Subject: New smoothing plane

Hello,

We sell hand tools to furniture makers and joinery schools. They want a bench hand plane, the short kind that takes the last fine shavings off flat boards. Most of their timber is straight-grained, but some is curly and tears easily. We expect to sell 1,500 a year. It will be a premium tool, so it may cost more than a hardware-shop plane, though not without limit.

It has to lie in a tool till 280 mm long, 70 mm wide and 160 mm high, and weigh no more than 2.3 kg. Our customers' honing guides take blades 50 mm wide. Allow for a 200 N push on the rear handle and 150 N pressed down on the front knob.

Users keep changing between coarse and fine work. They must be able to set the gap in front of the edge anywhere from 0.5 to 2 mm with the blade in place, using ordinary hand tools. At any gap, the edge must go from inside the sole to 0.5 mm below it. That setting is made with the fingers, and one turn should change the cut by no more than 0.5 mm. The edge must also tilt half a degree each way by hand, to bring it level with the sole. The blade has to lift out for honing without tools.

The sole must be flat within 0.1 mm, and the sides square to it, because the plane is also used on its side on a shooting board. Workshops are often unheated and damp. Owners will oil the tool.

We will make it ourselves. We are a small iron foundry with a machine shop. We can harden steel but cannot deep-freeze it, and we have nobody to spare for fitting parts together by file.

Regards,
Purchasing

## Design

**What the hand and the shaving ask**

The 200 N push arrives at the edge as cutting force. On a 45° bed, 200 × cos 45° = 141 N of it drives the blade up the bed. The blade must resist this, yet still slide for adjustment. The gap, the depth and the tilt are three separate settings, and none may need the blade out.

**Bevel down, with a cap iron**

A bevel-up blade on a low bed needs fewer pieces, but it leaves no place for a cap iron. Curly grain needs one, to break the shaving just behind the edge. I therefore put the blade bevel down at 45°, with a 25° bevel and 20° of clearance. The blade is 50 mm wide and 3.2 mm thick. The cap iron is 3 mm thick and sits 1 mm behind the edge, or is set closer for curly grain.

**Moving the mouth without lifting the blade**

A sliding toe plate would set the gap, but it would split the sole into two faces that must stay flush within 0.1 mm. Instead, the blade rides on a separate iron wedge, the frog, which slides on a ramp in the body. Ordinary screws down through the frog would lie under the blade, so the frog is locked from behind.

Two draw pins pass through slots in the frog into bores in the ramp. A cone-pointed M6 screw enters a recess in each pin. The recess lies 1 mm higher than the screw, so the cone pulls the pin down onto the frog. A third screw, between them, moves the frog through a forked tab, while a 9.9 mm tongue in a 10 mm groove keeps it straight.

The ramp rises at 20°. A level seat on the 4 mm floor would leave the depth setting alone, but it has no iron for pin bores 12 mm deep. On the ramp, 2.7 mm remains under the drill point. The price is that 2.3 mm of frog travel changes the edge height by 2.3 × sin 20° = 0.8 mm, so depth is reset after each mouth change. With depth restored, the gap changes by 2.3 × (cos 20° − sin 20°) = 1.37 mm. From 1.5 mm at mid-travel, that gives 0.13 to 2.9 mm.

A straight key to the centre screw would strike the depth wheel. Its socket therefore takes a ball-ended 4 mm key, held aslant.

**Half a millimetre per turn**

A wheel with 1 mm pitch acting directly along the bed would change the cut by 0.71 mm a turn, which is too coarse. A rocking yoke halves this. The wheel's neck drives its 24.4 mm arm, and its 11.8 mm nose moves the cap iron and blade. One turn moves the edge 0.33 to 0.37 mm vertically over the whole travel. The M6 thread is left-hand, so a clockwise turn deepens the cut, and its 3.4° lead angle makes it self-locking.

For tilt, a lever riveted to the frog carries a disc in the blade's slot. The disc's arm is 11 mm and it swings 12° each way. This moves the slot 2.1 mm sideways after play, at 116 mm from the edge, or about 1°.

**A clamp that opens by hand**

A clamping screw would need turning at every honing. I use a lever cap with a keyhole and a cam. With the cam up, the cap slides 10.5 mm and lifts off over its screw. The screw's height sets the clamp, planned at 500 N. With dry friction of 0.2 on both faces of the irons, 2 × 0.2 × 500 = 200 N holds them against the 141 N. Oil may halve this; the yoke then carries the other 41 N. A leaf spring lies between cam and cap iron, so that closing the cam doesn't drag the blade.

The cap iron is arched 0.5 mm under the cap's nose and undercut 1° at its lip, so that its front edge bears. It is bent 1.5° further than it sits, and its screw springs the lip down.

**Iron where weight and flatness matter**

The body is one iron casting. The 50 mm blade needs room to skew, so the inside is 54 mm wide. With sides 4.5 mm thick at the floor, the width is 63 mm. The floor is 4 mm thick, or 5 mm at the toe. Each further millimetre over the open floor, about 54 × 170 mm, would add some 65 g. A narrow tail runs 14 mm past the heel to support the rear handle.

A body joined from steel plates would resist a fall better, but it needs the hand fitting that the brief rules out.

**Handles that stay tight**

Both handles are walnut, pulled down by M6 rods and brass barrel nuts with spare thread for shrinkage. The 200 N push acts about 52 mm above the handle's foot, and the rod passes 56 mm from the handle's toe. The rod therefore carries about 200 × 52 / 56 = 186 N, or 9 MPa in its thread. A cast peg stops the handle from twisting.

**Making 1,500 a year**

- **Body, frog and lever cap** are sand cast and milled. They need draft, fillets and machining stock. The body is stress relieved before its sole and sides are ground. The lever cap is ductile iron, because it works in bending.
- **Yoke and cam lever** are investment cast in brass. The yoke's eye, pads and tip are then machined, and the cam lever is reamed and polished.
- **Blade, cap iron, tab, lateral lever and leaf spring** are laser cut. The blade is O1 tool steel, which hardens in oil to 60 to 62 HRC without deep-freezing, and is then ground.
- **Screws, pins, wheel, nuts and rods** come from stainless or brass bar, which suits damp shops.
- **Knob and rear handle** are turned and routed, then lacquered.

We buy the M4 × 8 tab screw, two 3 × 18 mm dowel pins, the lateral lever's rivet and the leaf spring's grooved pin. Purchasing must still say whether investment castings and laser-cut blanks may be bought in too.

**Order of assembly**

1. Rivet the disc to the lateral lever, and the lever to the frog. Add the tab, yoke, wheel and stud.
2. Join the blade and cap iron. Pin the cam and rivet the leaf to the lever cap.
3. Put the centre screw and both handles on the body.
4. Lower the frog so that its fork straddles the centre screw. Drop in the draw pins with their dimples to the rear, and tighten the locking screws.
5. Lay in the irons, fit the lever cap and its screw, and close the cam.

**Check against the brief**

- **Till, 280 × 70 × 160 mm:** met. The plane is 252 mm long, 63 mm wide and about 142 mm high with the blade fully raised.
- **Mass, 2.3 kg:** not shown yet. The estimate is about 2 kg; the pieces' volumes must be summed.
- **Blade width, 50 mm:** met.
- **Handle loads:** the rear rod's 9 MPa is far below the yield of 304 stainless steel, about 205 MPa, but the nut's preload must be set and added. The knob's waist takes 150 N / 245 mm² = 0.6 MPa, against about 7 MPa for walnut across the grain. The wood and the complete handles are to be tested.
- **Gap, 0.5 to 2 mm with the blade in place:** met, 0.13 to 2.9 mm. Draw the blade back before closing the mouth.
- **Depth at any gap:** met. The edge reaches about 1 mm below the sole with the mouth fully open, and about 1 mm inside it with the mouth closed.
- **Cut per turn:** met, 0.37 mm at most. Against 200 N of friction the wheel needs about 0.2 Nm, or 12 N at its rim.
- **Tilt, 0.5°:** met, about 1° each way.
- **Blade out without tools:** met. Parting it from the cap iron takes a screwdriver.
- **Flatness and squareness:** to be measured on ground bodies.
- **Damp:** bright iron depends on oil; to be tested.
- **Fitting by file:** none is planned; a trial batch must show it.
- **Cost:** not costed. A price must be worked out and a ceiling agreed.

These weak spots stay open, and the buyer must be asked about the last two:

- Play in the depth train is estimated at just under half a turn of the wheel.
- Forcing the wheel with about 1 Nm is estimated to bring the brass yoke close to its proof stress. This must be tested. First the stress with oiled threads must be worked out, and the yoke deepened if it would yield.
- The stainless cones are soft and may mark. The cap iron is unhardened, so that it can be dressed. The barrel nuts bear on bare walnut.
- The 11.7 mm disc will not enter blades with a 7/16 inch (11.1 mm) slot.
- Cast iron can crack if the plane is dropped.

design.py (build123d, millimetres) builds the pieces and their assembly, and ends with product, the parts list, where each made piece names the folder of its shop programs. Its other words: bodies: what moves as one, the first standing still; joins: how the copies of a body hold; joints: a tree, each at 0 in the pose drawn; after: joints that move first; holds_by: the pair that keeps a setting, or hand, or load; lifted: off the floor for this move; stops: copies that meet at the end of a range; loops: pins that close a linkage; followers: pushed along until they touch; order: each copy with the way it comes from, and how far; show: about six seconds of the product at work; comes_out: pulls right out; along: threaded on before the wire is fixed; pushed: stays until it is moved on; limbs: a latch, tab or flap that bends as part of its piece; yearly: how many are made in a year; spec: the ratings, loads, sizes and flows of such a product; turn: leaves its place by turning. Part 1 of 2:

FILE: design.py
"""No. 4 iron smoothing plane with a rear-locked frog."""
from math import atan2, cos, degrees, hypot, radians, sin, tan

from build123d import *


# Outlines are lists of corners, (x, y) or (x, y, radius).
# Bed frame: x up the bed from the cutting edge, z out of the blade's face. Ramp frame: x up the frog's seat.
EDGE_X, BED_ANGLE = 64.5, 45
MOUTH_FRONT, MOUTH_REAR, MOUTH_W = 63, 72, 51.5
MOUTH_R = 1.5  # corners left by the cutter
MOUTH_LAND, THROAT_R = 1, 3  # above this land the mouth's front wall leans forward, square to the ramp
RAMP_Z, RAMP_ANGLE = 1.5, 20
BED = Location((EDGE_X, 0, 0), (0, -BED_ANGLE, 0))
RAMP = Location((MOUTH_REAR, 0, RAMP_Z), (0, -RAMP_ANGLE, 0))
THROAT = Location((MOUTH_FRONT, 0, MOUTH_LAND), (0, -RAMP_ANGLE, 0))
AFT = Rot(0, 90, 0)  # lays a turned piece's axis along +x
ACROSS = Rot(90, 0, 0)

# Threads and slots
M6, M6_PITCH, M4, M4_PITCH, M8, M8_PITCH = 6, 1, 4, 0.7, 8, 1
# Each tap goes at least its lead of 2.5 pitches past the deepest place of its screw; the barrel nuts have 3.5 mm more, to take up shrinking wood.
TAP_DEPTH, NUT_TAP, CAP_SCREW_TAP, SETTER_TAP, TAB_TAP = 10.5, 13.5, 13.5, 16, 7.5
RELIEF_W, SLOT_W, SLOT_DEPTH = 2, 1.2, 1.6

# Body
LENGTH, WIDTH, INSIDE_W, DRAFT, INSIDE_R, RIM_R = 252, 63, 54, 1.5, 2, 1.5
TOE_CORNER, HEEL_CORNER, HEEL = 11.5, 229.5, 238
SIDE = [(-5, 6), (7, 6), (14.5, 12, 7), (33, 13, 70), (60, 24.7, 150), (97.5, 47.3, 40), (135, 23.5, 70), (172, 16.7, 150),
        (220, 16, 24), (237.5, 6), (LENGTH + 5, 6)]
FLOOR, TOE_FLOOR = 4, 5
RIB_FRONT, RIB_REAR, RIB_TOP = 52, 55.5, 12.5
RAMP_L, RAMP_CURB = 56, 1.5
GROOVE_W, GROOVE_DEPTH, GROOVE_FROM = 10, 2, 10
KNOB_X, SEAT_D, SEAT_Z, RING_TOP = 24.5, 30.4, 6.5, 8.5
RING = [(0, FLOOR), (22, FLOOR), (22, TOE_FLOOR - 0.5), (18.6, TOE_FLOOR + 0.3, 2), (17.8, RING_TOP, 1.8), (0, RING_TOP)]
BOSS_TOP, KNOB_BOSS_D, TOTE_BOSS_D, TOTE_BOSS_X = 16, 13, 16, 230.5
PEG_D, PEG_X, PEG_TOP = 9, 187, 10
PAD_FROM, PAD_W, PAD_TOP, PAD_SLOPE, HEEL_R = 173, 25, 6, 35, 6
ROD_X, ROD_LEAN = 228.5, 20
KNOB_AXIS = Pos(KNOB_X, 0, BOSS_TOP)
TOTE_AXIS = Location((ROD_X, 0, BOSS_TOP), (0, -ROD_LEAN, 0))

# Blade and cap iron, in the bed frame
BLADE_W, BLADE_T, BLADE_L, BEVEL = 50, 3.2, 197, 25
BLADE = [(0, BLADE_W / 2), (158, BLADE_W / 2), (BLADE_L - 3, 17.3, 9), (BLADE_L + 0.8, 0, 35)]
BLADE_SLOT_W, BLADE_SLOT_TO = 12, 157
BLADE_EYE_D, BLADE_EYE_AT = 18, 62
IRON_T, IRON_SETBACK, IRON_LIP, IRON_LIP_ANGLE, IRON_HONE = 3, 1, 0.4, 20, 45
IRON = [(IRON_SETBACK, BLADE_W / 2), (117, BLADE_W / 2), (128.5, 20.5, 4), (133, 0, 55)]
IRON_EYE_L, IRON_EYE_W = 24, 13
# The cap iron is arched under the lever cap's nose, and its lip is undercut, so that only its honed edge bears on the blade.
IRON_HUMP, IRON_KNEE, IRON_RISE, IRON_BEND_R, IRON_UNDERCUT, IRON_LIP_STOCK = 18, 35, 0.5, 4, 1, 0.1
IRON_FREE = 1.5  # degrees by which the hump is bent further than it sits: the screw springs the lip 0.45 mm
IRON_ARCH = [(IRON_SETBACK, -IRON_LIP_STOCK), (IRON_HUMP, IRON_RISE), (IRON_KNEE, 0), (IRON[-1][0], 0)]
IRON_SCREW_AT, IRON_SCREW_HEAD_D = 85, 16
IRON_SCREW_L = BLADE_T + IRON_T  # three fine turns in the cap iron, and flush, so that the lever cap slides over it

# Lever cap, cam and leaf, in the bed frame
CAP_NOSE, CAP_LAND, CAP_END, CAP_TOP, CAP_TILT, CAP_DRAFT, CAP_EDGE_R = 16, 20, 120.5, 14, 2.2, 2, 0.8
CAP_FOOT = IRON_T + IRON_RISE
CAP_UNDERSIDE = Location((CAP_LAND, 0, CAP_FOOT), (0, -CAP_TILT, 0))
CAP_PLAN = [(CAP_NOSE, 22.6, 1.5), (53.7, 22.6, 1.5), (68, 11.8, 42), (CAP_END - 3.5, 10.7, 1.5), (CAP_END, 0, 18)]
CAP_CROWN = [(CAP_NOSE - 2, 5.8), (38, 11, 60), (95, CAP_TOP, 200), (CAP_END + 2, CAP_TOP)]
PANEL_AT, PANEL_FLOOR, PANEL_TILT, PANEL_L, PANEL_W = 33, 8.6, 12, 10.5, 38
CAP_SCREW_AT, CAP_SCREW_L, KEY_D, KEY_AT, KEY_W = 62.5, 24, 12.5, 52, 6.4
CAP_SEAT, CAP_SEAT_D = 11.8, 11.6  # the head's seat runs level into the eye, so the cam also shuts on a cap that is short of home
FORK_W, FORK_FROM = 6, 107.3
FORK_SAW_D, FORK_UNDERCUT = 50, 41
LEAF_T, LEAF_W, LEAF_FROM, LEAF_KNEE, LEAF_FOOT, LEAF_END, LEAF_BEND_R, LEAF_TIP_R = 0.5, 22, 72, 87, 106, 126, 4, 9
LEAF_RIVET_AT, LEAF_RIVET_D, LEAF_RIVET_L, LEAF_RIVET_BORE, LEAF_HOLE_D = 80, 2, 5, 5.5, 2.3
PIN_D, PIN_L, PIN_HOLE_D, PIN_EYE_D = 3, 18, 2.99, 3.03  # plain m6 pins (ISO 2338), tight in the cheeks and free in yoke and cam
CAM_PIN_Y, CAM_PIN_DEPTH = 10.5, 19  # the pin goes into a blind hole from the far cheek
CAM_AT, CAM_RISE, CAM_W, CAM_OPEN = 111.5, 6.5, 5.7, 93
CAM_SQUEEZE = 0.15  # the shut cam springs the cap by so much
CAM_Z = IRON_T + LEAF_T + CAM_RISE
CAM_SIDE = [(-4, CAP_TOP - CAM_Z), (-4, -CAM_RISE - CAM_SQUEEZE, 3), (8, -CAM_RISE - CAM_SQUEEZE, 2), (10, -0.2, 4), (19, 3.5, 20), (32.5, 4.2, 12),
            (39.5, 0.4, 0.6), (40.3, 1.8, 0.6), (33.3, 6.3, 15), (19, 6.1, 30), (9, CAP_TOP - CAM_Z, 12)]
CAM_PLAN = [(-5, CAM_W / 2), (10, CAM_W / 2, 2.5), (16, 8, 12), (35, 7.8, 10), (38.8, 6, 3), (41, 0, 12)]

# Frog
FROG_TOE, FROG_HEEL, FROG_BACK, FROG_HOLLOW_R, FROG_TOP = 2, 63, -7.4, 22, 134
FROG_PLAN = [(0, BLADE_W / 2), (86, BLADE_W / 2), (94, 20.5), (FROG_TOP, 14, 5)]
SPINE_W, SPINE_BACK, SPINE_THIN, SPINE_FOOT, SPINE_R = 21, -15, -11.3, 10.5, 3
TONGUE_W, TONGUE_H, TONGUE_FROM, TONGUE_TO = 9.9, 1.5, 20, 54
FROG_TRAVEL = 2.3  # each way, for a mouth of 0.1 to 2.9 mm
DRAW_AT, DRAW_Y, DRAW_D, DRAW_L, DRAW_BORE = 43, 14, 8, 11, 12
WELL_W, WELL_FLOOR, DRAW_SLOT_W = 16, 5, 8.2
WELL_END = DRAW_AT + FROG_TRAVEL + WELL_W / 2
HEAD_POCKET_W, HEAD_POCKET_FLOOR, POCKET_R = 20, -6.7, 4
YOKE_SLOT_W, YOKE_SLOT_FROM, YOKE_SLOT_TO = 8, 90, 112
LOCK_Z, LOCK_L, CONE_D, CONE_TIP = -7, 21.5, 7, 0.5
CONE_OFFSET = 1  # the stroke that is left to a clamped draw pin
DIMPLE_AT, DIMPLE_D = 3.3, 2  # marks the side of the recess on the draw pin's head
SETTER_Z, SETTER_L, SETTER_COLLAR, SETTER_HEAD = -8.5, 18, 2, 9
HEX_AF, HEX_DEPTH, HEX_PILOT_D, HEX_PILOT_DEPTH = 4.05, 3.5, 4.2, 4.2  # a ball-ended 4 mm key (ISO 2936) reaches the frog screw past wheel and tote
TAB_T, TAB_W, TAB_PLAY, TAB_HOLE_D, TAB_SCREW_Z, TAB_SCREW_L = 3, 16, 0.15, 4.5, 5, 8

# Depth adjuster
WHEEL_X, WHEEL_Z, WHEEL_D, WHEEL_L, WHEEL_RIM, HUB_D, NECK_D, NECK_AT = 144, 42, 33, 23, 7, 16, 10, 7.5
KNURLS, KNURL_DEPTH = 80, 0.3
DISH_D, DISH_DEPTH = 26, 3.5
# Wheel, stud and the stud's hole are threaded left-hand. Forward, the wheel meets the frog; rearward, the cap iron screw meets the end of its pocket.
TURNS_UP, TURNS_DOWN, STUD_L = 6, 5, 26
STUD_X = WHEEL_X - TURNS_UP * M6_PITCH
YOKE_AT, YOKE_Z, YOKE_W, YOKE_HUB_D, YOKE_NOSE, YOKE_TIP_D, YOKE_TIP_TOP = 104, -11, 7.6, 12, 11.8, 5, 2
YOKE_PAD_D, YOKE_SPAN, YOKE_GAP = 8, 18, 11.4
YOKE_FORE, YOKE_HIND, YOKE_WAIST = 0.7, 3, 3  # the arm's depth ahead of and behind the pads' centre, and the nose's at the tip
PAD_PLAY, TIP_PLAY = 0.14, 0.04  # of the yoke's milled pads in the wheel's neck, and of its milled tip in the cap iron's window
NECK_W, WINDOW_L = YOKE_PAD_D + PAD_PLAY, YOKE_TIP_D + TIP_PLAY
WINDOW_W, WINDOW_R, WINDOW_FLARE, WINDOW_WAIST_R = 15.5, 1.5, 0.2, 30  # the window widens to its ends, so that the blade can skew
WINDOW = [(YOKE_AT - WINDOW_L / 2, 0, WINDOW_WAIST_R), (YOKE_AT - WINDOW_L / 2 - WINDOW_FLARE, WINDOW_W / 2, WINDOW_R),
          (YOKE_AT + WINDOW_L / 2 + WINDOW_FLARE, WINDOW_W / 2, WINDOW_R), (YOKE_AT + WINDOW_L / 2, 0, WINDOW_WAIST_R)]
BLADE_DOWN, BLADE_UP, BLADE_SKEW, YOKE_DOWN, YOKE_UP = 2.5, 3.3, 1.2, 13, 14.5

# Lateral adjuster
LEVER_AT, LEVER_ARM, LEVER_END, LEVER_W, LEVER_T, LEVER_Z = 127, 11, 192, 9, 1.5, -6.8
FIN_L, FIN_H, FIN_R, FIN_BEND_R, LEVER_EYE_D, LEVER_RECESS_W, LEVER_SWING = 22, 10, 5, 2.5, 3.1, 16.3, 12
DISC_D, DISC_T, SPIGOT_D, SPIGOT_HEAD_D, RIVET_D = 11.7, 4.5, 3, 4.4, 3

# Handles
KNOB_TOP, TOTE_T, TOTE_R, TOTE_TOE = 63, 25, 10, 172.5
KNOB = [(15, SEAT_Z), (15, 8), (17.5, 12.5, 6), (9.5, 22.5, 7), (23, 39.5, 19), (23, 52.5, 18), (15.5, 62, 12), (5.6, KNOB_TOP)]
TOTE_FRONT = [(171, 110), (215.5, 22.5, 13), (185, 15.5, 60), (165, 15)]
TOTE_BACK = [(252.5, -5), (250, 40, 110), (232, 78, 100), (216, 99.5, 14), (233, 112.5, 14), (235, 126)]
TOTE_TOP = [(165, 90), (207, 108.7, 150), (245, 120.3)]
NUT_D, NUT_L, NUT_BORE, ROD_BORE, SOCKET_PLAY = 11, 20, 11.3, 7, 0.4
KNOB_ROD_L, TOTE_ROD_L, ROD_IN, ROD_THREAD, TOTE_NUT_SEAT = 43, 89, 8, 12, 73.5
KNOB_NUT_SEAT = KNOB_TOP + 0.7 - NUT_L - BOSS_TOP


def xz(frame, x, z, *radius):
    """A corner given in a slanted frame, as seen from the side."""
    point = (frame * Pos(x, 0, z)).position
    return (point.X, point.Z, *radius)


def mirrored(half):
    """The whole of an outline that is symmetric about its x axis."""
    return [(x, -y, *radius) for x, y, *radius in half if y] + half[::-1]


def outline(corners):
    with BuildSketch() as sketch:
        with BuildLine():
            FilletPolyline([c[:2] for c in corners], radius=[sum(c[2:]) for c in corners], close=True)
        make_face()
    return sketch.face()


def across(corners, width):
    """A side outline, extruded evenly to both sides."""
    with BuildPart() as prism:
        with BuildSketch(Plane.XZ):
            add(outline(corners))
        extrude(amount=width / 2, both=True)
    return prism.part


def turned(corners):
    """A (radius, z) outline, revolved about z."""
    with BuildPart() as spun:
        with BuildSketch(Plane.XZ):
            add(outline(corners))
        revolve(axis=Axis.Z)
    return spun.part


def drilled(d, depth):
    return turned([(0, 2), (d / 2, 2), (d / 2, -depth), (0, -depth - 0.3 * d)])


def tapped(d=M6, pitch=M6_PITCH, depth=TAP_DEPTH):
    core, floor = (d - pitch) / 2, -depth - 2 * pitch
    return turned([(0, 2), (d / 2, 2), (d / 2, -depth), (core, -depth), (core, floor), (0, floor - 0.6 * core)])


def slotted(profile):
    """A turned piece with a screwdriver slot in its top."""
    with BuildPart() as screw:
        add(turned(profile))
        with Locations((0, 0, profile[-1][1])):
            Box(SLOT_W, 2 * IRON_SCREW_HEAD_D, 2 * SLOT_DEPTH, mode=Mode.SUBTRACT)
    return screw.part


ON_BASE = (Align.CENTER, Align.CENTER, Align.MIN)
DRAW_PINS = [RAMP * Pos(DRAW_AT, y, 0) for y in (-DRAW_Y, DRAW_Y)]
LOCK_HOLES = [RAMP * Pos(RAMP_L, y, LOCK_Z) * AFT for y in (-DRAW_Y, DRAW_Y)]
SETTER_HOLE = RAMP * Pos(RAMP_L, 0, SETTER_Z) * AFT
TAB_HOLE = RAMP * Pos(FROG_HEEL, 0, TAB_SCREW_Z) * AFT
STUD_HOLE = Pos(STUD_X, 0, WHEEL_Z) * AFT
YOKE_PIVOT = BED * Pos(YOKE_AT, 0, YOKE_Z)
LEVER_PIVOT = BED * Pos(LEVER_AT, 0, LEVER_Z)
CAM_PIVOT = BED * Pos(CAM_AT, 0, CAM_Z)
LEAF_RIVET = CAP_UNDERSIDE * Pos(LEAF_RIVET_AT - CAP_LAND, 0, 0) * Rot(180, 0, 0)


def body_plan():
    with BuildSketch() as plan:
        with BuildLine():
            toe = ThreePointArc((TOE_CORNER, -WIDTH / 2), (0, 0), (TOE_CORNER, WIDTH / 2))
            heel = ThreePointArc((HEEL_CORNER, -WIDTH / 2), (HEEL, 0), (HEEL_CORNER, WIDTH / 2))
            Line(toe @ 0, heel @ 0)
            Line(toe @ 1, heel @ 1)
        make_face()
        with Locations(((PAD_FROM + LENGTH) / 2, 0)):
            RectangleRounded(LENGTH - PAD_FROM, PAD_W, TOTE_R)
        fillet(plan.vertices().filter_by_position(Axis.X, HEEL_CORNER + 1, HEEL), HEEL_R)
    return plan.sketch


def body_hollow():
    """The room between the sides, as cast: it leaves the floors, the cross rib and the ramp."""
    ramp_foot = (FLOOR - RAMP_Z - RAMP_CURB * cos(radians(RAMP_ANGLE))) / sin(radians(RAMP_ANGLE))
    ramp_x, ramp_top = xz(RAMP, RAMP_L, RAMP_CURB)
    floor = [(-10, TOE_FLOOR), (RIB_FRONT - 1, TOE_FLOOR, 2.5), (RIB_FRONT, RIB_TOP, 1), (RIB_REAR, RIB_TOP, 1), (RIB_REAR + 1, FLOOR, 2.5),
             xz(RAMP, ramp_foot, RAMP_CURB, 5), (ramp_x, ramp_top, 1), (ramp_x + (ramp_top - FLOOR) * tan(radians(RAMP_ANGLE)), FLOOR, 3),
             (LENGTH + 10, FLOOR)]
    top = 60
    flare = INSIDE_W / 2 + (top - FLOOR) * tan(radians(DRAFT))
    with BuildPart() as hollow:
        with BuildSketch(Plane.YZ.offset(floor[0][0])):
            Polygon((-INSIDE_W / 2, FLOOR), (INSIDE_W / 2, FLOOR), (flare, top), (-flare, top), align=None)
        extrude(amount=floor[-1][0] - floor[0][0])
        add(across([(floor[0][0], 0), *floor, (floor[-1][0], 0)], WIDTH), mode=Mode.SUBTRACT)
        fillet([e for e in hollow.edges() if abs(e.center().Y) > INSIDE_W / 3 and e.bounding_box().max.Z < top - 1], INSIDE_R)
    return hollow.part


def tote_pad(stock=0):
    with BuildPart() as pad:
        spread = (PAD_TOP - FLOOR) * tan(radians(PAD_SLOPE))
        with BuildSketch(Plane.XY.offset(FLOOR)):
            with Locations(((PAD_FROM + LENGTH) / 2, 0)):
                SlotOverall(LENGTH - PAD_FROM + 2 * spread, PAD_W - 1 + 2 * spread)
        extrude(amount=PAD_TOP - FLOOR + stock, taper=PAD_SLOPE)
    return pad.part


def make_body():
    with BuildPart() as body:
        add(across([(SIDE[0][0], 0), *SIDE, (SIDE[-1][0], 0)], WIDTH))
        fillet([e for e in body.edges() if abs(e.center().Y) > INSIDE_W / 2 and e.center().Z > SIDE[0][1] + 0.1], RIM_R)
        add(body_hollow(), mode=Mode.SUBTRACT)
        # Tote pad, with its boss and peg
        add(tote_pad())
        with Locations((PEG_X, 0, 0)):
            Cylinder(PEG_D / 2, PEG_TOP, align=ON_BASE)
        with Locations((TOTE_BOSS_X, 0, 0)):
            Cylinder(TOTE_BOSS_D / 2, 2 * BOSS_TOP, align=ON_BASE)
        with Locations(TOTE_AXIS):
            Cylinder(TOTE_BOSS_D, 2 * BOSS_TOP, align=ON_BASE, mode=Mode.SUBTRACT)
        extrude(body_plan(), amount=60, dir=(0, 0, 1), mode=Mode.INTERSECT)
        # Knob ring, seat and boss
        with Locations((KNOB_X, 0, 0)):
            add(turned(RING))
            with Locations((0, 0, SEAT_Z)):
                Cylinder(SEAT_D / 2, RING_TOP, align=ON_BASE, mode=Mode.SUBTRACT)
            Cylinder(KNOB_BOSS_D / 2, BOSS_TOP, align=ON_BASE)
        # Mouth, frog seat and guide groove
        with BuildSketch():
            with Locations(((MOUTH_FRONT + MOUTH_REAR) / 2, 0)):
                RectangleRounded(MOUTH_REAR - MOUTH_FRONT, MOUTH_W, MOUTH_R)
        extrude(amount=RIB_TOP, mode=Mode.SUBTRACT)
        with BuildSketch(Plane(THROAT)):
            with Locations((THROAT_R, 0)):
                SlotOverall(MOUTH_W, 2 * THROAT_R, rotation=90)
        extrude(amount=FLOOR, mode=Mode.SUBTRACT)
        with Locations(RAMP):
            with Locations((RAMP_L / 2, 0, 0)):
                Box(RAMP_L + 6, MOUTH_W, 6, align=ON_BASE, mode=Mode.SUBTRACT)
        with BuildSketch(Plane(RAMP)):
            with Locations((GROOVE_FROM + RAMP_L / 2, 0)):
                RectangleRounded(RAMP_L, GROOVE_W, POCKET_R)
        extrude(amount=-GROOVE_DEPTH, mode=Mode.SUBTRACT)
        with Locations(*DRAW_PINS):
            add(drilled(DRAW_D, DRAW_BORE), mode=Mode.SUBTRACT)
        with Locations(*LOCK_HOLES):
            Cylinder(M6 / 2, 2 * (RAMP_L - DRAW_AT), mode=Mode.SUBTRACT)
        with Locations(SETTER_HOLE):
            add(tapped(depth=SETTER_TAP), mode=Mode.SUBTRACT)
        with Locations(KNOB_AXIS, TOTE_AXIS):
            add(tapped(), mode=Mode.SUBTRACT)
    return body.part


# The frog is drawn in the bed frame.
ON_BED = BED.inverse()
FOOT, STUD_FACE = ON_BED * RAMP, ON_BED * Pos(STUD_X, 0, 0)


def meet(a, b):
    """Where the x axes of two frames cross, as seen from the side."""
    point = Plane(a).to_local_coords(b.position)
    way = Plane(a).to_local_coords((b * Pos(1, 0, 0)).position) - point
    return xz(a, point.X - point.Z * way.X / way.Z, 0)


UPRIGHT, FACE = Rot(0, -90, 0), Pos(0, 0, -BLADE_T)
FROG_SIDE = [xz(FOOT, FROG_TOE, 0), xz(FOOT, FROG_HEEL, 0), (*meet(FOOT * Pos(FROG_HEEL, 0, 0) * UPRIGHT, Pos(0, 0, FROG_BACK)), FROG_HOLLOW_R),
             (FROG_TOP, FROG_BACK), (FROG_TOP, -BLADE_T), meet(FOOT * Pos(FROG_TOE, 0, 0) * UPRIGHT, FACE)]
SPINE = [xz(FOOT, RAMP_L, SPINE_FOOT), meet(STUD_FACE * UPRIGHT, FOOT * Pos(0, 0, SPINE_FOOT)), (*meet(STUD_FACE * UPRIGHT, Pos(0, 0, SPINE_BACK)), 3),
         (YOKE_SLOT_TO, SPINE_BACK, 5), (LEVER_AT - 7, SPINE_THIN, 5), (FROG_TOP, SPINE_THIN), (FROG_TOP, -BLADE_T), (CAP_SCREW_AT, -BLADE_T)]
# From, to, width, corner radius and floor. They take the cap iron screw's head, the lateral lever and the yoke.
FROG_POCKETS = [(IRON_SCREW_AT - IRON_SCREW_HEAD_D / 2 - BLADE_DOWN, IRON_SCREW_AT + IRON_SCREW_HEAD_D / 2 + BLADE_UP, HEAD_POCKET_W, POCKET_R, HEAD_POCKET_FLOOR),
                (YOKE_SLOT_TO - 4, FROG_TOP + 10, LEVER_RECESS_W, POCKET_R, LEVER_Z),
                (YOKE_SLOT_FROM, YOKE_SLOT_TO, YOKE_SLOT_W, 3, SPINE_BACK - 1)]


def frog_casting(side, width):
    """The wedge, and the rib behind it that carries the stud, the yoke and the lateral lever."""
    with BuildPart() as casting:
        add(across(SPINE, width))
        with BuildSketch(Plane.YZ):
            Trapezoid(SPINE_W, 40, 90 - DRAFT, rotation=180, align=(Align.CENTER, Align.MIN))
        extrude(amount=FROG_TOP, mode=Mode.INTERSECT)
        add(across(side, width))
        fillet([e for e in casting.edges() if SPINE_W / 3 < abs(e.center().Y) < SPINE_W and e.is_interior], SPINE_R)
    return casting.part

def make_frog():
    with BuildPart() as frog:
        add(frog_casting(FROG_SIDE, BLADE_W))
        extrude(outline(mirrored(FROG_PLAN)), amount=-40, mode=Mode.INTERSECT)
        # Tongue, and the wells and slots of the draw pins
        with BuildSketch(Plane(FOOT)):
            with Locations(((TONGUE_FROM + TONGUE_TO) / 2, 0)):
                SlotOverall(TONGUE_TO - TONGUE_FROM, TONGUE_W)
        extrude(amount=-TONGUE_H)
        with BuildSketch(Plane(FOOT).offset(WELL_FLOOR)):
            with Locations((0, -DRAW_Y), (0, DRAW_Y)):
                SlotOverall(2 * WELL_END, WELL_W)
        extrude(amount=30, mode=Mode.SUBTRACT)
        with BuildSketch(*[Plane(ON_BED * pin) for pin in DRAW_PINS]):
            SlotCenterToCenter(2 * FROG_TRAVEL, DRAW_SLOT_W)
        extrude(amount=WELL_FLOOR, mode=Mode.SUBTRACT)
        # Room for the cap iron screw, the lateral lever and the yoke
        for start, end, width, radius, floor in FROG_POCKETS:
            with BuildSketch():
                with Locations(((start + end) / 2, 0)):
                    RectangleRounded(end - start, width, radius)
            extrude(amount=floor, mode=Mode.SUBTRACT)
        with Locations((CAP_SCREW_AT, 0, -BLADE_T)):
            add(tapped(depth=CAP_SCREW_TAP), mode=Mode.SUBTRACT)
        with Locations(ON_BED * STUD_HOLE):
            add(tapped(), mode=Mode.SUBTRACT)
        with Locations(ON_BED * TAB_HOLE):
            add(tapped(M4, M4_PITCH, TAB_TAP), mode=Mode.SUBTRACT)
        with Locations(Pos(YOKE_AT, 0, YOKE_Z) * ACROSS):
            Cylinder(PIN_HOLE_D / 2, BLADE_W, mode=Mode.SUBTRACT)
        with Locations((LEVER_AT, 0, 0)):
            Hole(RIVET_D / 2)
    return frog.part


# Turned pieces, as (radius, z) outlines from tip to head. Screws bear at z = 0.
R6, ROOT6, R8, ROOT8 = M6 / 2, 2.3, M8 / 2, 3.3
DRAW_R = DRAW_D / 2 - 0.05
DRAW_PIN = [(0, -DRAW_L - WELL_FLOOR), (DRAW_R - 0.5, -DRAW_L - WELL_FLOOR), (DRAW_R, 0.5 - DRAW_L - WELL_FLOOR), (DRAW_R, 0), (6, 0), (6, 2.5),
            (5.5, 3), (0, 3)]
LOCK_SCREW = [(0, -LOCK_L), (CONE_TIP, -LOCK_L), (R6, R6 - CONE_TIP - LOCK_L), (R6, 0), (5, 0), (5, 5.5), (4.5, 6), (0, 6)]
FROG_SCREW = [(0, -SETTER_L), (ROOT6, -SETTER_L), (R6, 0.7 - SETTER_L), (R6, -SETTER_COLLAR), (5.5, -SETTER_COLLAR), (5.5, -TAB_PLAY), (R6, -TAB_PLAY),
              (R6, TAB_T + TAB_PLAY), (5.5, TAB_T + TAB_PLAY), (5.5, SETTER_HEAD - 0.5), (5, SETTER_HEAD), (0, SETTER_HEAD)]
STUD_ROOT = TAP_DEPTH + 2 * M6_PITCH + 0.6 * (R6 - M6_PITCH / 2 - ROOT6)  # its dog point is jammed on the floor of the hole
STUD = [(0, -STUD_ROOT), (ROOT6, -STUD_ROOT), (ROOT6, -ROD_IN - 0.7), (R6, -ROD_IN), (R6, STUD_L - 0.5), (R6 - 0.5, STUD_L), (0, STUD_L)]
IRON_SCREW = [(0, -IRON_SCREW_L), (R8 - 0.4, -IRON_SCREW_L), (R8, 0.4 - IRON_SCREW_L), (R8, -RELIEF_W), (ROOT8, -RELIEF_W), (ROOT8, 0),
              (IRON_SCREW_HEAD_D / 2, 0), (IRON_SCREW_HEAD_D / 2, 2.5), (IRON_SCREW_HEAD_D / 2 - 0.5, 3), (0, 3)]
CAP_SCREW = [(0, -CAP_SCREW_L), (ROOT6, -CAP_SCREW_L), (R6, 0.7 - CAP_SCREW_L), (R6, 0), (5.5, 0), (5.5, 1.2), (4.4, 5.3, 4.5), (0, 5.3)]
NUT = [(0, 0), (NUT_D / 2 - 0.3, 0), (NUT_D / 2, 0.3), (NUT_D / 2, NUT_L - 1.3), (2.7, NUT_L, 11), (0, NUT_L)]
RIM_AT = WHEEL_L - WHEEL_RIM
WHEEL = [(R6, 0), (HUB_D / 2 - 0.5, 0), (HUB_D / 2, 0.5), (HUB_D / 2, NECK_AT - NECK_W / 2), (NECK_D / 2, NECK_AT - NECK_W / 2),
         (NECK_D / 2, NECK_AT + NECK_W / 2), (HUB_D / 2, NECK_AT + NECK_W / 2), (HUB_D / 2, RIM_AT, 1.5), (WHEEL_D / 2 - 0.7, RIM_AT),
         (WHEEL_D / 2, RIM_AT + 0.7), (WHEEL_D / 2, WHEEL_L - 0.7), (WHEEL_D / 2 - 0.7, WHEEL_L), (R6, WHEEL_L)]


DIMPLE = Pos(DIMPLE_AT, 0, DRAW_PIN[-1][1])


def make_draw_pin():
    """A screwdriver turns it until the dimple, and so the recess, faces the locking screw."""
    with BuildPart() as pin:
        add(slotted(DRAW_PIN))
        with Locations(DIMPLE):
            add(drilled(DIMPLE_D, DIMPLE_D / 4), mode=Mode.SUBTRACT)
        with Locations(Pos(DRAW_R, 0, LOCK_Z + CONE_OFFSET - WELL_FLOOR) * AFT):
            add(turned([(0, 0), (CONE_D / 2, 0), (0, -CONE_D / 2)]), mode=Mode.SUBTRACT)
    return pin.part


def make_locking_screw():
    return slotted(LOCK_SCREW)


def make_frog_screw():
    with BuildPart() as screw:
        add(turned(FROG_SCREW))
        with Locations((0, 0, SETTER_HEAD)):
            add(drilled(HEX_PILOT_D, HEX_PILOT_DEPTH), mode=Mode.SUBTRACT)
        with BuildSketch(Plane.XY.offset(SETTER_HEAD)):
            RegularPolygon(HEX_AF / 2, 6, major_radius=False)
        extrude(amount=-HEX_DEPTH, mode=Mode.SUBTRACT)
    return screw.part


def make_depth_stud():
    return slotted(STUD)


def make_cap_iron_screw():
    return slotted(IRON_SCREW)


def make_lever_cap_screw():
    return slotted(CAP_SCREW)


def make_barrel_nut():
    with BuildPart() as nut:
        add(slotted(NUT))
        add(tapped(depth=NUT_TAP), rotation=(180, 0, 0), mode=Mode.SUBTRACT)
    return nut.part


def make_depth_wheel():
    with BuildPart() as wheel:
        add(turned(WHEEL))
        with Locations((0, 0, WHEEL_L)):
            Hole(DISH_D / 2, DISH_DEPTH)
        with BuildSketch(Plane.XY.offset(RIM_AT)):
            with PolarLocations(WHEEL_D / 2, KNURLS):
                Polygon((-KNURL_DEPTH, 0), (KNURL_DEPTH / 3, -0.6), (KNURL_DEPTH / 3, 0.6), align=None)
        extrude(amount=WHEEL_RIM, mode=Mode.SUBTRACT)
    return wheel.part


TAB_REACH = TAB_SCREW_Z - SETTER_Z
TAB = [(-5, TAB_W / 2, 2), (TAB_REACH + 4, TAB_W / 2, 1), (TAB_REACH + 4, R6 + TAB_PLAY, 1), (TAB_REACH - R6 - 0.5, R6 + TAB_PLAY, R6)]


def make_frog_tab():
    with BuildPart() as tab:
        extrude(outline(mirrored(TAB)), amount=TAB_T)
        Hole(TAB_HOLE_D / 2)
    return tab.part


YOKE_AFT, YOKE_DROP = WHEEL_X + NECK_AT - YOKE_PIVOT.position.X, YOKE_PIVOT.position.Z - WHEEL_Z
YOKE_ARM, YOKE_LEAN = hypot(YOKE_AFT, YOKE_DROP), degrees(atan2(YOKE_AFT, YOKE_DROP))
YOKE_CRANK = BED_ANGLE - YOKE_LEAN


def yoke_side(stock=0):
    """Arm and nose deepen toward the hub as the bending grows. The stock lies fore and aft on pads and tip."""
    hub = YOKE_HUB_D / 2
    with BuildSketch() as side:
        Circle(hub)
        Polygon((-hub, 0), (-YOKE_FORE, -YOKE_ARM), (YOKE_HIND, -YOKE_ARM), (hub, 0), align=None)
        with Locations((-stock, -YOKE_ARM), (stock, -YOKE_ARM)):
            Circle(YOKE_PAD_D / 2)
        with Locations(Rot(0, 0, YOKE_CRANK)):
            Polygon((-hub, 0), (hub, 0), (YOKE_WAIST / 2, YOKE_NOSE), (-YOKE_WAIST / 2, YOKE_NOSE), align=None)
            with Locations((-stock, YOKE_NOSE), (stock, YOKE_NOSE)):
                Circle(YOKE_TIP_D / 2)
            with Locations((0, YOKE_NOSE + YOKE_TIP_TOP + hub / 2)):
                Rectangle(YOKE_HUB_D, hub, mode=Mode.SUBTRACT)
    return side.sketch


def yoke_casting(stock=0):
    with BuildPart() as yoke:
        with BuildSketch(Plane.XZ):
            add(yoke_side(stock))
        extrude(amount=YOKE_SPAN / 2, both=True)
        with BuildSketch(Plane(origin=(0, 0, 0), x_dir=(0, 0, -1), z_dir=(1, 0, 0))):
            add(outline(mirrored([(-YOKE_ARM, YOKE_W / 2), (11.5, YOKE_W / 2, 2), (14.5, YOKE_SPAN / 2, 6), (2 * YOKE_ARM, YOKE_SPAN / 2),
                                  (2 * YOKE_ARM, YOKE_GAP / 2), (14.5, YOKE_GAP / 2, 5)])))
        extrude(amount=YOKE_ARM, both=True, mode=Mode.INTERSECT)
    return yoke.part


def with_eye(casting):
    with BuildPart() as piece:
        add(casting)
        with Locations(ACROSS):
            Hole(PIN_EYE_D / 2)
    return piece.part


def make_yoke():
    return with_eye(yoke_casting())


LEVER = [(-LEVER_ARM - 5, LEVER_W / 2, 4), (LEVER_END - LEVER_AT, LEVER_W / 2)]


def make_lateral_lever():
    with BuildPart() as lever:
        extrude(outline(mirrored(LEVER)), amount=LEVER_T)
        # Thumb fin, bent down at one side
        with BuildSketch(Plane.YZ.offset(LEVER[-1][0] - FIN_L)):
            side = LEVER_W / 2 + FIN_BEND_R
            add(outline([(0, 0), (side, 0, FIN_BEND_R), (side, -FIN_H), (side + LEVER_T, -FIN_H), (side + LEVER_T, LEVER_T, FIN_BEND_R + LEVER_T),
                         (0, LEVER_T)]))
        extrude(amount=FIN_L)
        fillet(lever.edges().filter_by(Axis.Y).group_by(Axis.Z)[0], FIN_R)
        Hole(LEVER_EYE_D / 2)
        with Locations(Pos(-LEVER_ARM, 0, 0) * Rot(180, 0, 0)):
            CounterSinkHole(SPIGOT_D / 2, SPIGOT_HEAD_D / 2, counter_sink_angle=90)
    return lever.part


DISC = [(0, -LEVER_T), (SPIGOT_HEAD_D / 2, -LEVER_T), (SPIGOT_D / 2, (SPIGOT_HEAD_D - SPIGOT_D) / 2 - LEVER_T), (SPIGOT_D / 2, 0), (DISC_D / 2, 0),
        (DISC_D / 2, DISC_T - 0.4), (DISC_D / 2 - 0.4, DISC_T), (0, DISC_T)]


def make_lateral_disc():
    return turned(DISC)


def blade_slot():
    with BuildSketch() as slot:
        with Locations((BLADE_EYE_AT, 0)):
            Circle(BLADE_EYE_D / 2)
        with Locations(((BLADE_EYE_AT + BLADE_SLOT_TO) / 2, 0)):
            SlotOverall(BLADE_SLOT_TO - BLADE_EYE_AT, BLADE_SLOT_W)
    return slot.sketch


def make_blade():
    with BuildPart() as blade:
        with BuildSketch():
            add(outline(mirrored(BLADE)))
            add(blade_slot(), mode=Mode.SUBTRACT)
        extrude(amount=-BLADE_T)
        split(bisect_by=Plane(Rot(0, BEVEL, 0)), keep=Keep.TOP)
    return blade.part


def cap_iron_eye():
    with BuildSketch() as eye:
        with Locations((BLADE_EYE_AT, 0)):
            SlotOverall(IRON_EYE_L, IRON_EYE_W)
    return eye.sketch


def make_cap_iron():
    with BuildPart() as iron:
        inner, outer = IRON_BEND_R, IRON_BEND_R + IRON_T
        under = [(x, z, radius) for (x, z), radius in zip(IRON_ARCH, (0, inner, outer, 0))]
        over = [(x, z + IRON_T, radius) for (x, z), radius in zip(IRON_ARCH, (0, outer, inner, 0))]
        add(across(under + over[::-1], WIDTH))
        with BuildSketch():
            add(outline(mirrored(IRON)))
            add(cap_iron_eye(), mode=Mode.SUBTRACT)
            add(outline(mirrored(WINDOW)), mode=Mode.SUBTRACT)
        extrude(amount=2 * IRON_T, both=True, mode=Mode.INTERSECT)
        # The lip: its bevel, its honed face and its undercut
        for z, angle in ((IRON_LIP, IRON_LIP_ANGLE), (0, IRON_HONE)):
            split(bisect_by=Plane(Location((IRON_SETBACK, 0, z), (0, -angle, 0))), keep=Keep.BOTTOM)
        with BuildSketch(Plane(Location((IRON_SETBACK, 0, 0), (0, -IRON_UNDERCUT, 0)))):
            Rectangle(2 * IRON_HUMP, WIDTH)
        extrude(amount=-IRON_T, mode=Mode.SUBTRACT)
        with Locations((IRON_SCREW_AT, 0, IRON_T)):
            Hole(R8)
    return iron.part


def lever_cap_casting():
    with BuildPart() as cap:
        with BuildSketch(Plane(CAP_UNDERSIDE)):
            with Locations((-CAP_LAND, 0)):
                add(outline(mirrored(CAP_PLAN)))
        extrude(amount=CAP_TOP, taper=CAP_DRAFT)
        add(across([(CAP_CROWN[0][0], 0), *CAP_CROWN, (CAP_CROWN[-1][0], 0)], WIDTH), mode=Mode.INTERSECT)
        crown = [f for f in cap.faces() if f.normal_at().Z > 0.9]
        fillet([e for f in crown for e in f.edges() if sum(e in g.edges() for g in crown) == 1], CAP_EDGE_R)
        with BuildSketch(Plane(Location((PANEL_AT, 0, PANEL_FLOOR), (0, -PANEL_TILT, 0)))):
            RectangleRounded(PANEL_L, PANEL_W, 1)
        extrude(amount=2, taper=-15, mode=Mode.SUBTRACT)
    return cap.part


def keyhole():
    with BuildSketch() as hole:
        with Locations((KEY_AT, 0)):
            Circle(KEY_D / 2)
        with Locations(((KEY_AT + CAP_SCREW_AT) / 2, 0)):
            SlotCenterToCenter(CAP_SCREW_AT - KEY_AT, KEY_W)
    return hole.sketch


def cap_seat():
    with BuildSketch() as seat:
        with Locations(((KEY_AT + CAP_SCREW_AT) / 2, 0)):
            SlotCenterToCenter(CAP_SCREW_AT - KEY_AT, CAP_SEAT_D)
    return seat.sketch


FORK_SAW = xz(Location((FORK_FROM, 0, CAP_TOP), (0, FORK_UNDERCUT, 0)), FORK_SAW_D / 2, 0)


def make_lever_cap():
    with BuildPart() as cap:
        add(lever_cap_casting())
        split(bisect_by=Plane.XY.offset(CAP_FOOT), keep=Keep.TOP)
        extrude(keyhole(), amount=CAP_TOP, dir=(0, 0, 1), mode=Mode.SUBTRACT)
        with BuildSketch(Plane.XY.offset(CAP_SEAT)):
            add(cap_seat())
        extrude(amount=CAP_TOP, mode=Mode.SUBTRACT)
        with BuildSketch(Plane.XZ):
            with Locations(FORK_SAW):
                Circle(FORK_SAW_D / 2)
        extrude(amount=FORK_W / 2, both=True, mode=Mode.SUBTRACT)
        with Locations(Pos(CAM_AT, CAM_PIN_Y, CAM_Z) * ACROSS.inverse()):
            add(drilled(PIN_HOLE_D, CAM_PIN_DEPTH), mode=Mode.SUBTRACT)
        with Locations(LEAF_RIVET):
            add(drilled(LEAF_RIVET_D, LEAF_RIVET_BORE), mode=Mode.SUBTRACT)
    return cap.part


def cam_casting():
    with BuildPart() as cam:
        add(across(CAM_SIDE, LEAF_W))
        extrude(outline(mirrored(CAM_PLAN)), amount=CAP_TOP, both=True, mode=Mode.INTERSECT)
    return cam.part


def make_cam_lever():
    return with_eye(cam_casting())


LEAF_MID = [xz(CAP_UNDERSIDE, LEAF_FROM - CAP_LAND, -LEAF_T / 2), xz(CAP_UNDERSIDE, LEAF_KNEE - CAP_LAND, -LEAF_T / 2),
            (LEAF_FOOT, IRON_T + LEAF_T / 2), (LEAF_END, IRON_T + LEAF_T / 2)]


def make_leaf_spring():
    with BuildPart() as leaf:
        with BuildSketch(Plane.XZ):
            with BuildLine():
                FilletPolyline(LEAF_MID, radius=LEAF_BEND_R + LEAF_T / 2)
                offset(amount=LEAF_T / 2, side=Side.BOTH, kind=Kind.INTERSECTION)
            make_face()
        extrude(amount=LEAF_W / 2, both=True)
        extrude(outline(mirrored([(LEAF_FROM, LEAF_W / 2), (LEAF_END, LEAF_W / 2, LEAF_TIP_R)])), amount=CAP_TOP, mode=Mode.INTERSECT)
        with Locations(LEAF_RIVET):
            Cylinder(LEAF_HOLE_D / 2, 4 * LEAF_T, mode=Mode.SUBTRACT)
    return leaf.part


def make_knob():
    with BuildPart() as knob:
        add(turned([(0, SEAT_Z), *KNOB, (0, KNOB_TOP)]))
        Cylinder(KNOB_BOSS_D / 2 + SOCKET_PLAY / 2, BOSS_TOP + 1, align=ON_BASE, mode=Mode.SUBTRACT)
        with Locations((0, 0, KNOB_TOP)):
            CounterBoreHole(ROD_BORE / 2, NUT_BORE / 2, KNOB_TOP - BOSS_TOP - KNOB_NUT_SEAT)
    return knob.part


TOTE_SOCKETS = [(PEG_X, PEG_D + SOCKET_PLAY, PEG_TOP + 0.5), (TOTE_BOSS_X, TOTE_BOSS_D + SOCKET_PLAY, BOSS_TOP + 4.5)]

def make_tote():
    with BuildPart() as tote:
        add(across([*TOTE_BACK, (TOTE_FRONT[0][0], TOTE_BACK[-1][1]), *TOTE_FRONT, (TOTE_FRONT[-1][0], TOTE_BACK[0][1])], TOTE_T))
        ends = [*tote.edges().group_by(Axis.Z)[0], *tote.edges().group_by(Axis.Z)[-1], *tote.edges().group_by(Axis.X)[0],
                *tote.edges().filter_by_position(Axis.X, TOTE_FRONT[0][0], TOTE_FRONT[0][0])]
        fillet([e for e in tote.edges() if abs(e.center().Y) > 1 and e not in ends], TOTE_R)
        add(across([(TOTE_TOP[0][0], PAD_TOP), *TOTE_TOP, (LENGTH + 10, TOTE_TOP[-1][1]), (LENGTH + 10, PAD_TOP)], WIDTH), mode=Mode.INTERSECT)
        with BuildSketch():
            with Locations((TOTE_TOE + LENGTH / 2, 0)):
                SlotOverall(LENGTH, TOTE_T + 1)
        extrude(amount=LENGTH, mode=Mode.INTERSECT)
        for x, d, top in TOTE_SOCKETS:
            with Locations((x, 0, 0)):
                Cylinder(d / 2, top, align=ON_BASE, mode=Mode.SUBTRACT)
        with Locations(TOTE_AXIS):
            Cylinder(ROD_BORE / 2, TOTE_ROD_L, align=ON_BASE, mode=Mode.SUBTRACT)
            with Locations((0, 0, TOTE_NUT_SEAT)):
                Cylinder(NUT_BORE / 2, 2 * NUT_L, align=ON_BASE, mode=Mode.SUBTRACT)
    return tote.part


def rod(length):
    return [(0, 0), (R6 - 0.5, 0), (R6, 0.5), (R6, length - 0.5), (R6 - 0.5, length), (0, length)]


def make_knob_rod():
    return turned(rod(KNOB_ROD_L))


def make_tote_rod():
    """It leans, so a screwdriver runs it in and out through the seated tote."""
    return slotted(rod(TOTE_ROD_L))


# Bought pieces. The spring rivet grips by ridges that stand 0.15 over its hole, and is drawn plain
RIVET_GRIP = LEVER_Z + LEVER_T - SPINE_THIN  # the lever rivet is drawn and named as set, by its grip; it is bought as DIN 660 3 x 10


def make_pivot_pin():
    with BuildPart() as pin:
        Cylinder(PIN_D / 2, PIN_L, align=ON_BASE)
        chamfer(pin.edges().filter_by(GeomType.CIRCLE), 0.3)
    return pin.part


def make_tab_screw():
    with BuildPart() as screw:
        add(turned([(0, -TAB_SCREW_L), (M4 / 2, -TAB_SCREW_L), (M4 / 2, 0), (3.5, 0), (3.5, M4, 0.4), (0, M4)]))
        with BuildSketch(Plane.XY.offset(M4)):
            RegularPolygon(1.5, 6, major_radius=False)
        extrude(amount=-2.2, mode=Mode.SUBTRACT)
    return screw.part


def make_lever_rivet():
    head = [(RIVET_D / 2, 0), (2.6, 0), (1.6, 1.8, 2.2), (0, 1.8)]
    return turned([(r, -RIVET_GRIP - z, *radius) for r, z, *radius in reversed(head)] + head)


def make_spring_rivet():
    return turned([(0, -LEAF_RIVET_L), (LEAF_RIVET_D / 2, -LEAF_RIVET_L), (LEAF_RIVET_D / 2, 0), (1.75, 0), (1.1, 1.2, 1.5), (0, 1.2)])


LOCK_AT = DRAW_AT + DRAW_R - CONE_D / 2 + CONE_OFFSET + CONE_TIP + LOCK_L  # each cone bears on the lower flank of its pin's recess
LOCKS = [RAMP * Pos(LOCK_AT, y, LOCK_Z) * AFT for y in (-DRAW_Y, DRAW_Y)]
SETTER = RAMP * Pos(FROG_HEEL, 0, SETTER_Z) * AFT
PINS = [YOKE_PIVOT * Pos(0, PIN_L / 2, 0) * ACROSS, CAM_PIVOT * Pos(0, CAM_PIN_Y, 0) * ACROSS]

if __name__ == "__main__":
    draw_pin, locking_screw, nut, pin = make_draw_pin(), make_locking_screw(), make_barrel_nut(), make_pivot_pin()
    assembly = Compound(children=[
        Location() * make_body(),  # Body-1
        BED * make_frog(),  # Frog-1
        *[place * Pos(0, 0, WELL_FLOOR) * draw_pin for place in DRAW_PINS],  # Draw pin
        *[place * locking_screw for place in LOCKS],  # Locking screw
        SETTER * make_frog_screw(),  # Frog screw-1
        TAB_HOLE * make_frog_tab(),  # Frog tab-1
        TAB_HOLE * Pos(0, 0, TAB_T) * make_tab_screw(),  # Tab screw-1
        STUD_HOLE * make_depth_stud(),  # Depth stud-1
        Pos(WHEEL_X, 0, WHEEL_Z) * AFT * make_depth_wheel(),  # Depth wheel-1
        YOKE_PIVOT * Rot(0, YOKE_CRANK, 0) * make_yoke(),  # Yoke-1
        *[place * pin for place in PINS],  # Pivot pin
        LEVER_PIVOT * make_lateral_lever(),  # Lateral lever-1
        LEVER_PIVOT * Pos(-LEVER_ARM, 0, LEVER_T) * make_lateral_disc(),  # Lateral disc-1
        LEVER_PIVOT * Pos(0, 0, LEVER_T) * make_lever_rivet(),  # Lever rivet-1
        BED * make_blade(),  # Blade-1
        BED * make_cap_iron(),  # Cap iron-1
        BED * Pos(IRON_SCREW_AT, 0, -BLADE_T) * Rot(180, 0, 0) * make_cap_iron_screw(),  # Cap iron screw-1
        BED * make_lever_cap(),  # Lever cap-1
        CAM_PIVOT * make_cam_lever(),  # Cam lever-1
        BED * make_leaf_spring(),  # Leaf spring-1
        BED * LEAF_RIVET * Pos(0, 0, LEAF_T) * make_spring_rivet(),  # Spring rivet-1
        BED * Pos(CAP_SCREW_AT, 0, CAP_SEAT) * Rot(0, 0, 25) * make_lever_cap_screw(),  # Lever cap screw-1
        Pos(KNOB_X, 0, 0) * make_knob(),  # Knob-1
        Location() * make_tote(),  # Tote-1
        KNOB_AXIS * Pos(0, 0, -ROD_IN) * make_knob_rod(),  # Knob rod-1
        TOTE_AXIS * Pos(0, 0, -ROD_IN) * make_tote_rod(),  # Tote rod-1
        *[place * nut for place in (KNOB_AXIS * Pos(0, 0, KNOB_NUT_SEAT), TOTE_AXIS * Pos(0, 0, TOTE_NUT_SEAT))],  # Barrel nut
    ])


def at(place):
    return list(place.position)


def axis(place, sign=1):
    return list(Plane(place).z_dir * sign)


def tapping(place, depth, d=M6, pitch=M6_PITCH):
    return {"male": False, "d": d, "pitch": pitch, "from": at(place), "to": at(place * Pos(0, 0, -depth))}


def thread(start, end, d=M6, pitch=M6_PITCH):
    return {"male": True, "d": d, "pitch": pitch, "from": [0, 0, start], "to": [0, 0, end]}


def left_hand(entry):
    return {**entry, "left": True}


def made(folder, material, finish, *threads, **more):
    return {"folder": folder, "material": material, "finish": finish, **({"threads": list(threads)} if threads else {}), **more}


def put(copies, way, travel):
    return {"put": copies, "from": way, "travel": travel}


def past_tote(side):
    """The way out for a locking screw: up the ramp until it is free, then over the side."""
    free = Vector(UP_RAMP) * (RAMP_L - DRAW_AT)
    return [list(free + (0, side * y, z)) for y, z in ((0, 0), (12, 12), (50, 12))]


UP, DOWN, LEFT, RIGHT, REAR = [0, 0, 1], [0, 0, -1], [0, -1, 0], [0, 1, 0], [1, 0, 0]
UP_BED, OFF_BED, UNDER_BED, UP_RAMP, OFF_RAMP = axis(BED * AFT), axis(BED), axis(BED, -1), axis(RAMP * AFT), axis(RAMP)
STAINLESS_303, STAINLESS_304, STAINLESS_420 = [(f"stainless steel {grade}", "stainless steel") for grade in (303, 304, 420)]
BRASS, FROM_BELOW = ("brass C360", "brass"), Rot(180, 0, 0)

product = {
    "name": "No. 4 smoothing plane",
    "yearly": 1500,
    "pieces": {
        "Body": made("body", "cast iron", "steel", *[tapping(hole, TAP_DEPTH) for hole in (*LOCK_HOLES, KNOB_AXIS, TOTE_AXIS)],
                     tapping(SETTER_HOLE, SETTER_TAP), inside="black paint"),
        "Frog": made("frog", "cast iron", "steel", tapping(FACE * Pos(CAP_SCREW_AT, 0, 0), CAP_SCREW_TAP), left_hand(tapping(ON_BED * STUD_HOLE, TAP_DEPTH)),
                     tapping(ON_BED * TAB_HOLE, TAB_TAP, M4, M4_PITCH), inside="black paint"),
        "Draw pin": made("draw_pin", *STAINLESS_303),
        "Locking screw": made("locking_screw", *STAINLESS_303, thread(LOCK_SCREW[2][1], -RELIEF_W)),
        "Frog screw": made("frog_screw", *STAINLESS_303, thread(-SETTER_L, FROG_SCREW[3][1] - RELIEF_W)),
        "Frog tab": made("frog_tab", *STAINLESS_420),
        "Tab screw": {"bought": f"ISO4762 M{M4}x{TAB_SCREW_L}"},
        "Depth stud": made("depth_stud", *STAINLESS_303, left_hand(thread(-ROD_IN, STUD_L))),
        "Depth wheel": made("depth_wheel", *BRASS, left_hand(tapping(FROM_BELOW, WHEEL_L - DISH_DEPTH))),
        "Yoke": made("yoke", "brass CC754S", "brass"),
        "Pivot pin": {"bought": f"ISO2338 {PIN_D}x{PIN_L}"},
        "Lateral lever": made("lateral_lever", *STAINLESS_420),
        "Lateral disc": made("lateral_disc", *STAINLESS_304, set=True),
        "Lever rivet": {"bought": f"RIVET {RIVET_D}x{RIVET_GRIP:.0f}"},
        "Blade": made("blade", "tool steel O1", "steel"),
        "Cap iron": made("cap_iron", "mild steel S235", "steel", tapping(Pos(IRON_SCREW_AT, 0, IRON_T), IRON_T, M8, M8_PITCH)),
        "Cap iron screw": made("cap_iron_screw", *STAINLESS_303, thread(-IRON_SCREW_L, -RELIEF_W, M8, M8_PITCH)),
        "Lever cap": made("lever_cap", "ductile iron", "polished steel"),
        "Cam lever": made("cam_lever", "brass CC754S", "polished brass"),
        "Leaf spring": made("leaf_spring", "stainless spring steel 301", "stainless steel", flexible=True),
        "Spring rivet": {"bought": f"grooved pin {LEAF_RIVET_D} x {LEAF_RIVET_L}, round head, steel, ISO 8746", "material": "mild steel",
                         "finish": "zinc steel", "grams": 0.2},
        "Lever cap screw": made("lever_cap_screw", *BRASS, thread(-CAP_SCREW_L, -CAP_SCREW_L / 2)),
        "Knob": made("knob", "walnut", "walnut"),
        "Tote": made("tote", "walnut", "walnut"),
        "Knob rod": made("knob_rod", *STAINLESS_304, thread(0, ROD_THREAD), thread(KNOB_ROD_L - ROD_THREAD, KNOB_ROD_L)),
        "Tote rod": made("tote_rod", *STAINLESS_304, thread(0, ROD_THREAD), thread(TOTE_ROD_L - ROD_THREAD, TOTE_ROD_L)),
        "Barrel nut": made("barrel_nut", *BRASS, tapping(FROM_BELOW, NUT_TAP)),
    },
    "bodies": {
        "body": ["Body-1"],
        "left lock": ["Locking screw-1"],
        "right lock": ["Locking screw-2"],
        "frog screw": ["Frog screw-1"],
        # The lever cap is only clamped: with the cam up it drops, slides to its eye and lifts off. Its screw is turned to set the clamp.
        "frog": ["Frog-1", "Frog tab-1", "Tab screw-1", "Depth stud-1", "Pivot pin-1", "Lever rivet-1", "Lever cap screw-1", "Lever cap-1",
                 "Pivot pin-2", "Leaf spring-1", "Spring rivet-1"],
        "wheel": ["Depth wheel-1"],
        "yoke": ["Yoke-1"],
        "blade": ["Blade-1", "Cap iron-1", "Cap iron screw-1"],
        "lever": ["Lateral lever-1", "Lateral disc-1"],
        "cam": ["Cam lever-1"],
    },
    "joins": [["Pivot pin-1", "Frog-1", "press"], ["Pivot pin-2", "Lever cap-1", "press"], ["Spring rivet-1", "Lever cap-1", "press"],
              ["Lateral disc-1", "Lateral lever-1", "stake"]],
    "joints": [
        *[{"name": name, "type": "screw", "on": "body", "moves": name, "at": at(place), "axis": UP_RAMP, "pitch": M6_PITCH, "range": [0, 3600], "comes_out": True}
          for name, place in zip(("left lock", "right lock"), LOCKS)],
        {"name": "mouth", "type": "screw", "on": "body", "moves": "frog screw", "at": at(SETTER), "axis": UP_RAMP, "pitch": M6_PITCH,
         "range": [side * 360 * (FROG_TRAVEL + TAB_PLAY) for side in (-1, 1)], "after": {"left lock": 360, "right lock": 360, "depth": 900}, "lifted": True},
        {"name": "frog", "type": "slide", "on": "body", "moves": "frog", "at": at(RAMP), "axis": UP_RAMP, "range": [-FROG_TRAVEL, FROG_TRAVEL],
         "holds_by": ["Draw pin-1", "Frog-1"], "lifted": True},
        {"name": "depth", "type": "screw", "on": "frog", "moves": "wheel", "at": at(STUD_HOLE), "axis": REAR, "pitch": -M6_PITCH,
         "range": [-360 * TURNS_DOWN, 360 * TURNS_UP], "lifted": True},
        {"name": "yoke", "type": "hinge", "on": "frog", "moves": "yoke", "at": at(YOKE_PIVOT), "axis": RIGHT, "range": [-YOKE_DOWN, YOKE_UP]},
        {"name": "blade", "type": "turn-slide", "on": "frog", "moves": "blade", "at": at(BED), "axis": UP_BED, "about": OFF_BED,
         "range": {"slide": [-BLADE_DOWN, BLADE_UP], "turn": [-BLADE_SKEW, BLADE_SKEW]}, "holds_by": ["Lever cap-1", "Cap iron-1"], "lifted": True},
        # The rivet only steadies the lever; the lever cap's clamp on the blade keeps the setting
        {"name": "lateral", "type": "hinge", "on": "frog", "moves": "lever", "at": at(LEVER_PIVOT), "axis": OFF_BED,
         "range": [-LEVER_SWING, LEVER_SWING], "holds_by": ["Lever rivet-1", "Lateral lever-1"], "lifted": True},
        # Shut, the cam lies past its centre on a flat; open, the leaf holds it.
        {"name": "cam", "type": "hinge", "on": "frog", "moves": "cam", "at": at(CAM_PIVOT), "axis": LEFT, "range": [0, CAM_OPEN],
         "holds_by": ["Cam lever-1", "Leaf spring-1"]},
    ],
    "stops": [{"joint": "cam", "at": CAM_OPEN, "between": ["Cam lever-1", "Lever cap-1"]},
              {"joint": "depth", "at": 360 * TURNS_UP, "between": ["Depth wheel-1", "Frog-1"]},
              {"joint": "blade.slide", "at": -BLADE_DOWN, "between": ["Cap iron screw-1", "Frog-1"]},
              *[{"joint": "lateral", "at": side * LEVER_SWING, "between": ["Lateral disc-1", "Frog-1"]} for side in (-1, 1)]],
    "followers": [{"joint": "frog", "between": ["Frog tab-1", "Frog screw-1"], "pushed": True},
                  {"joint": "yoke", "between": ["Yoke-1", "Depth wheel-1"], "pushed": True},
                  {"joint": "blade.slide", "between": ["Cap iron-1", "Yoke-1"], "pushed": True},
                  {"joint": "leaf", "between": ["leaf", "Cam lever-1"], "toward": 1}],
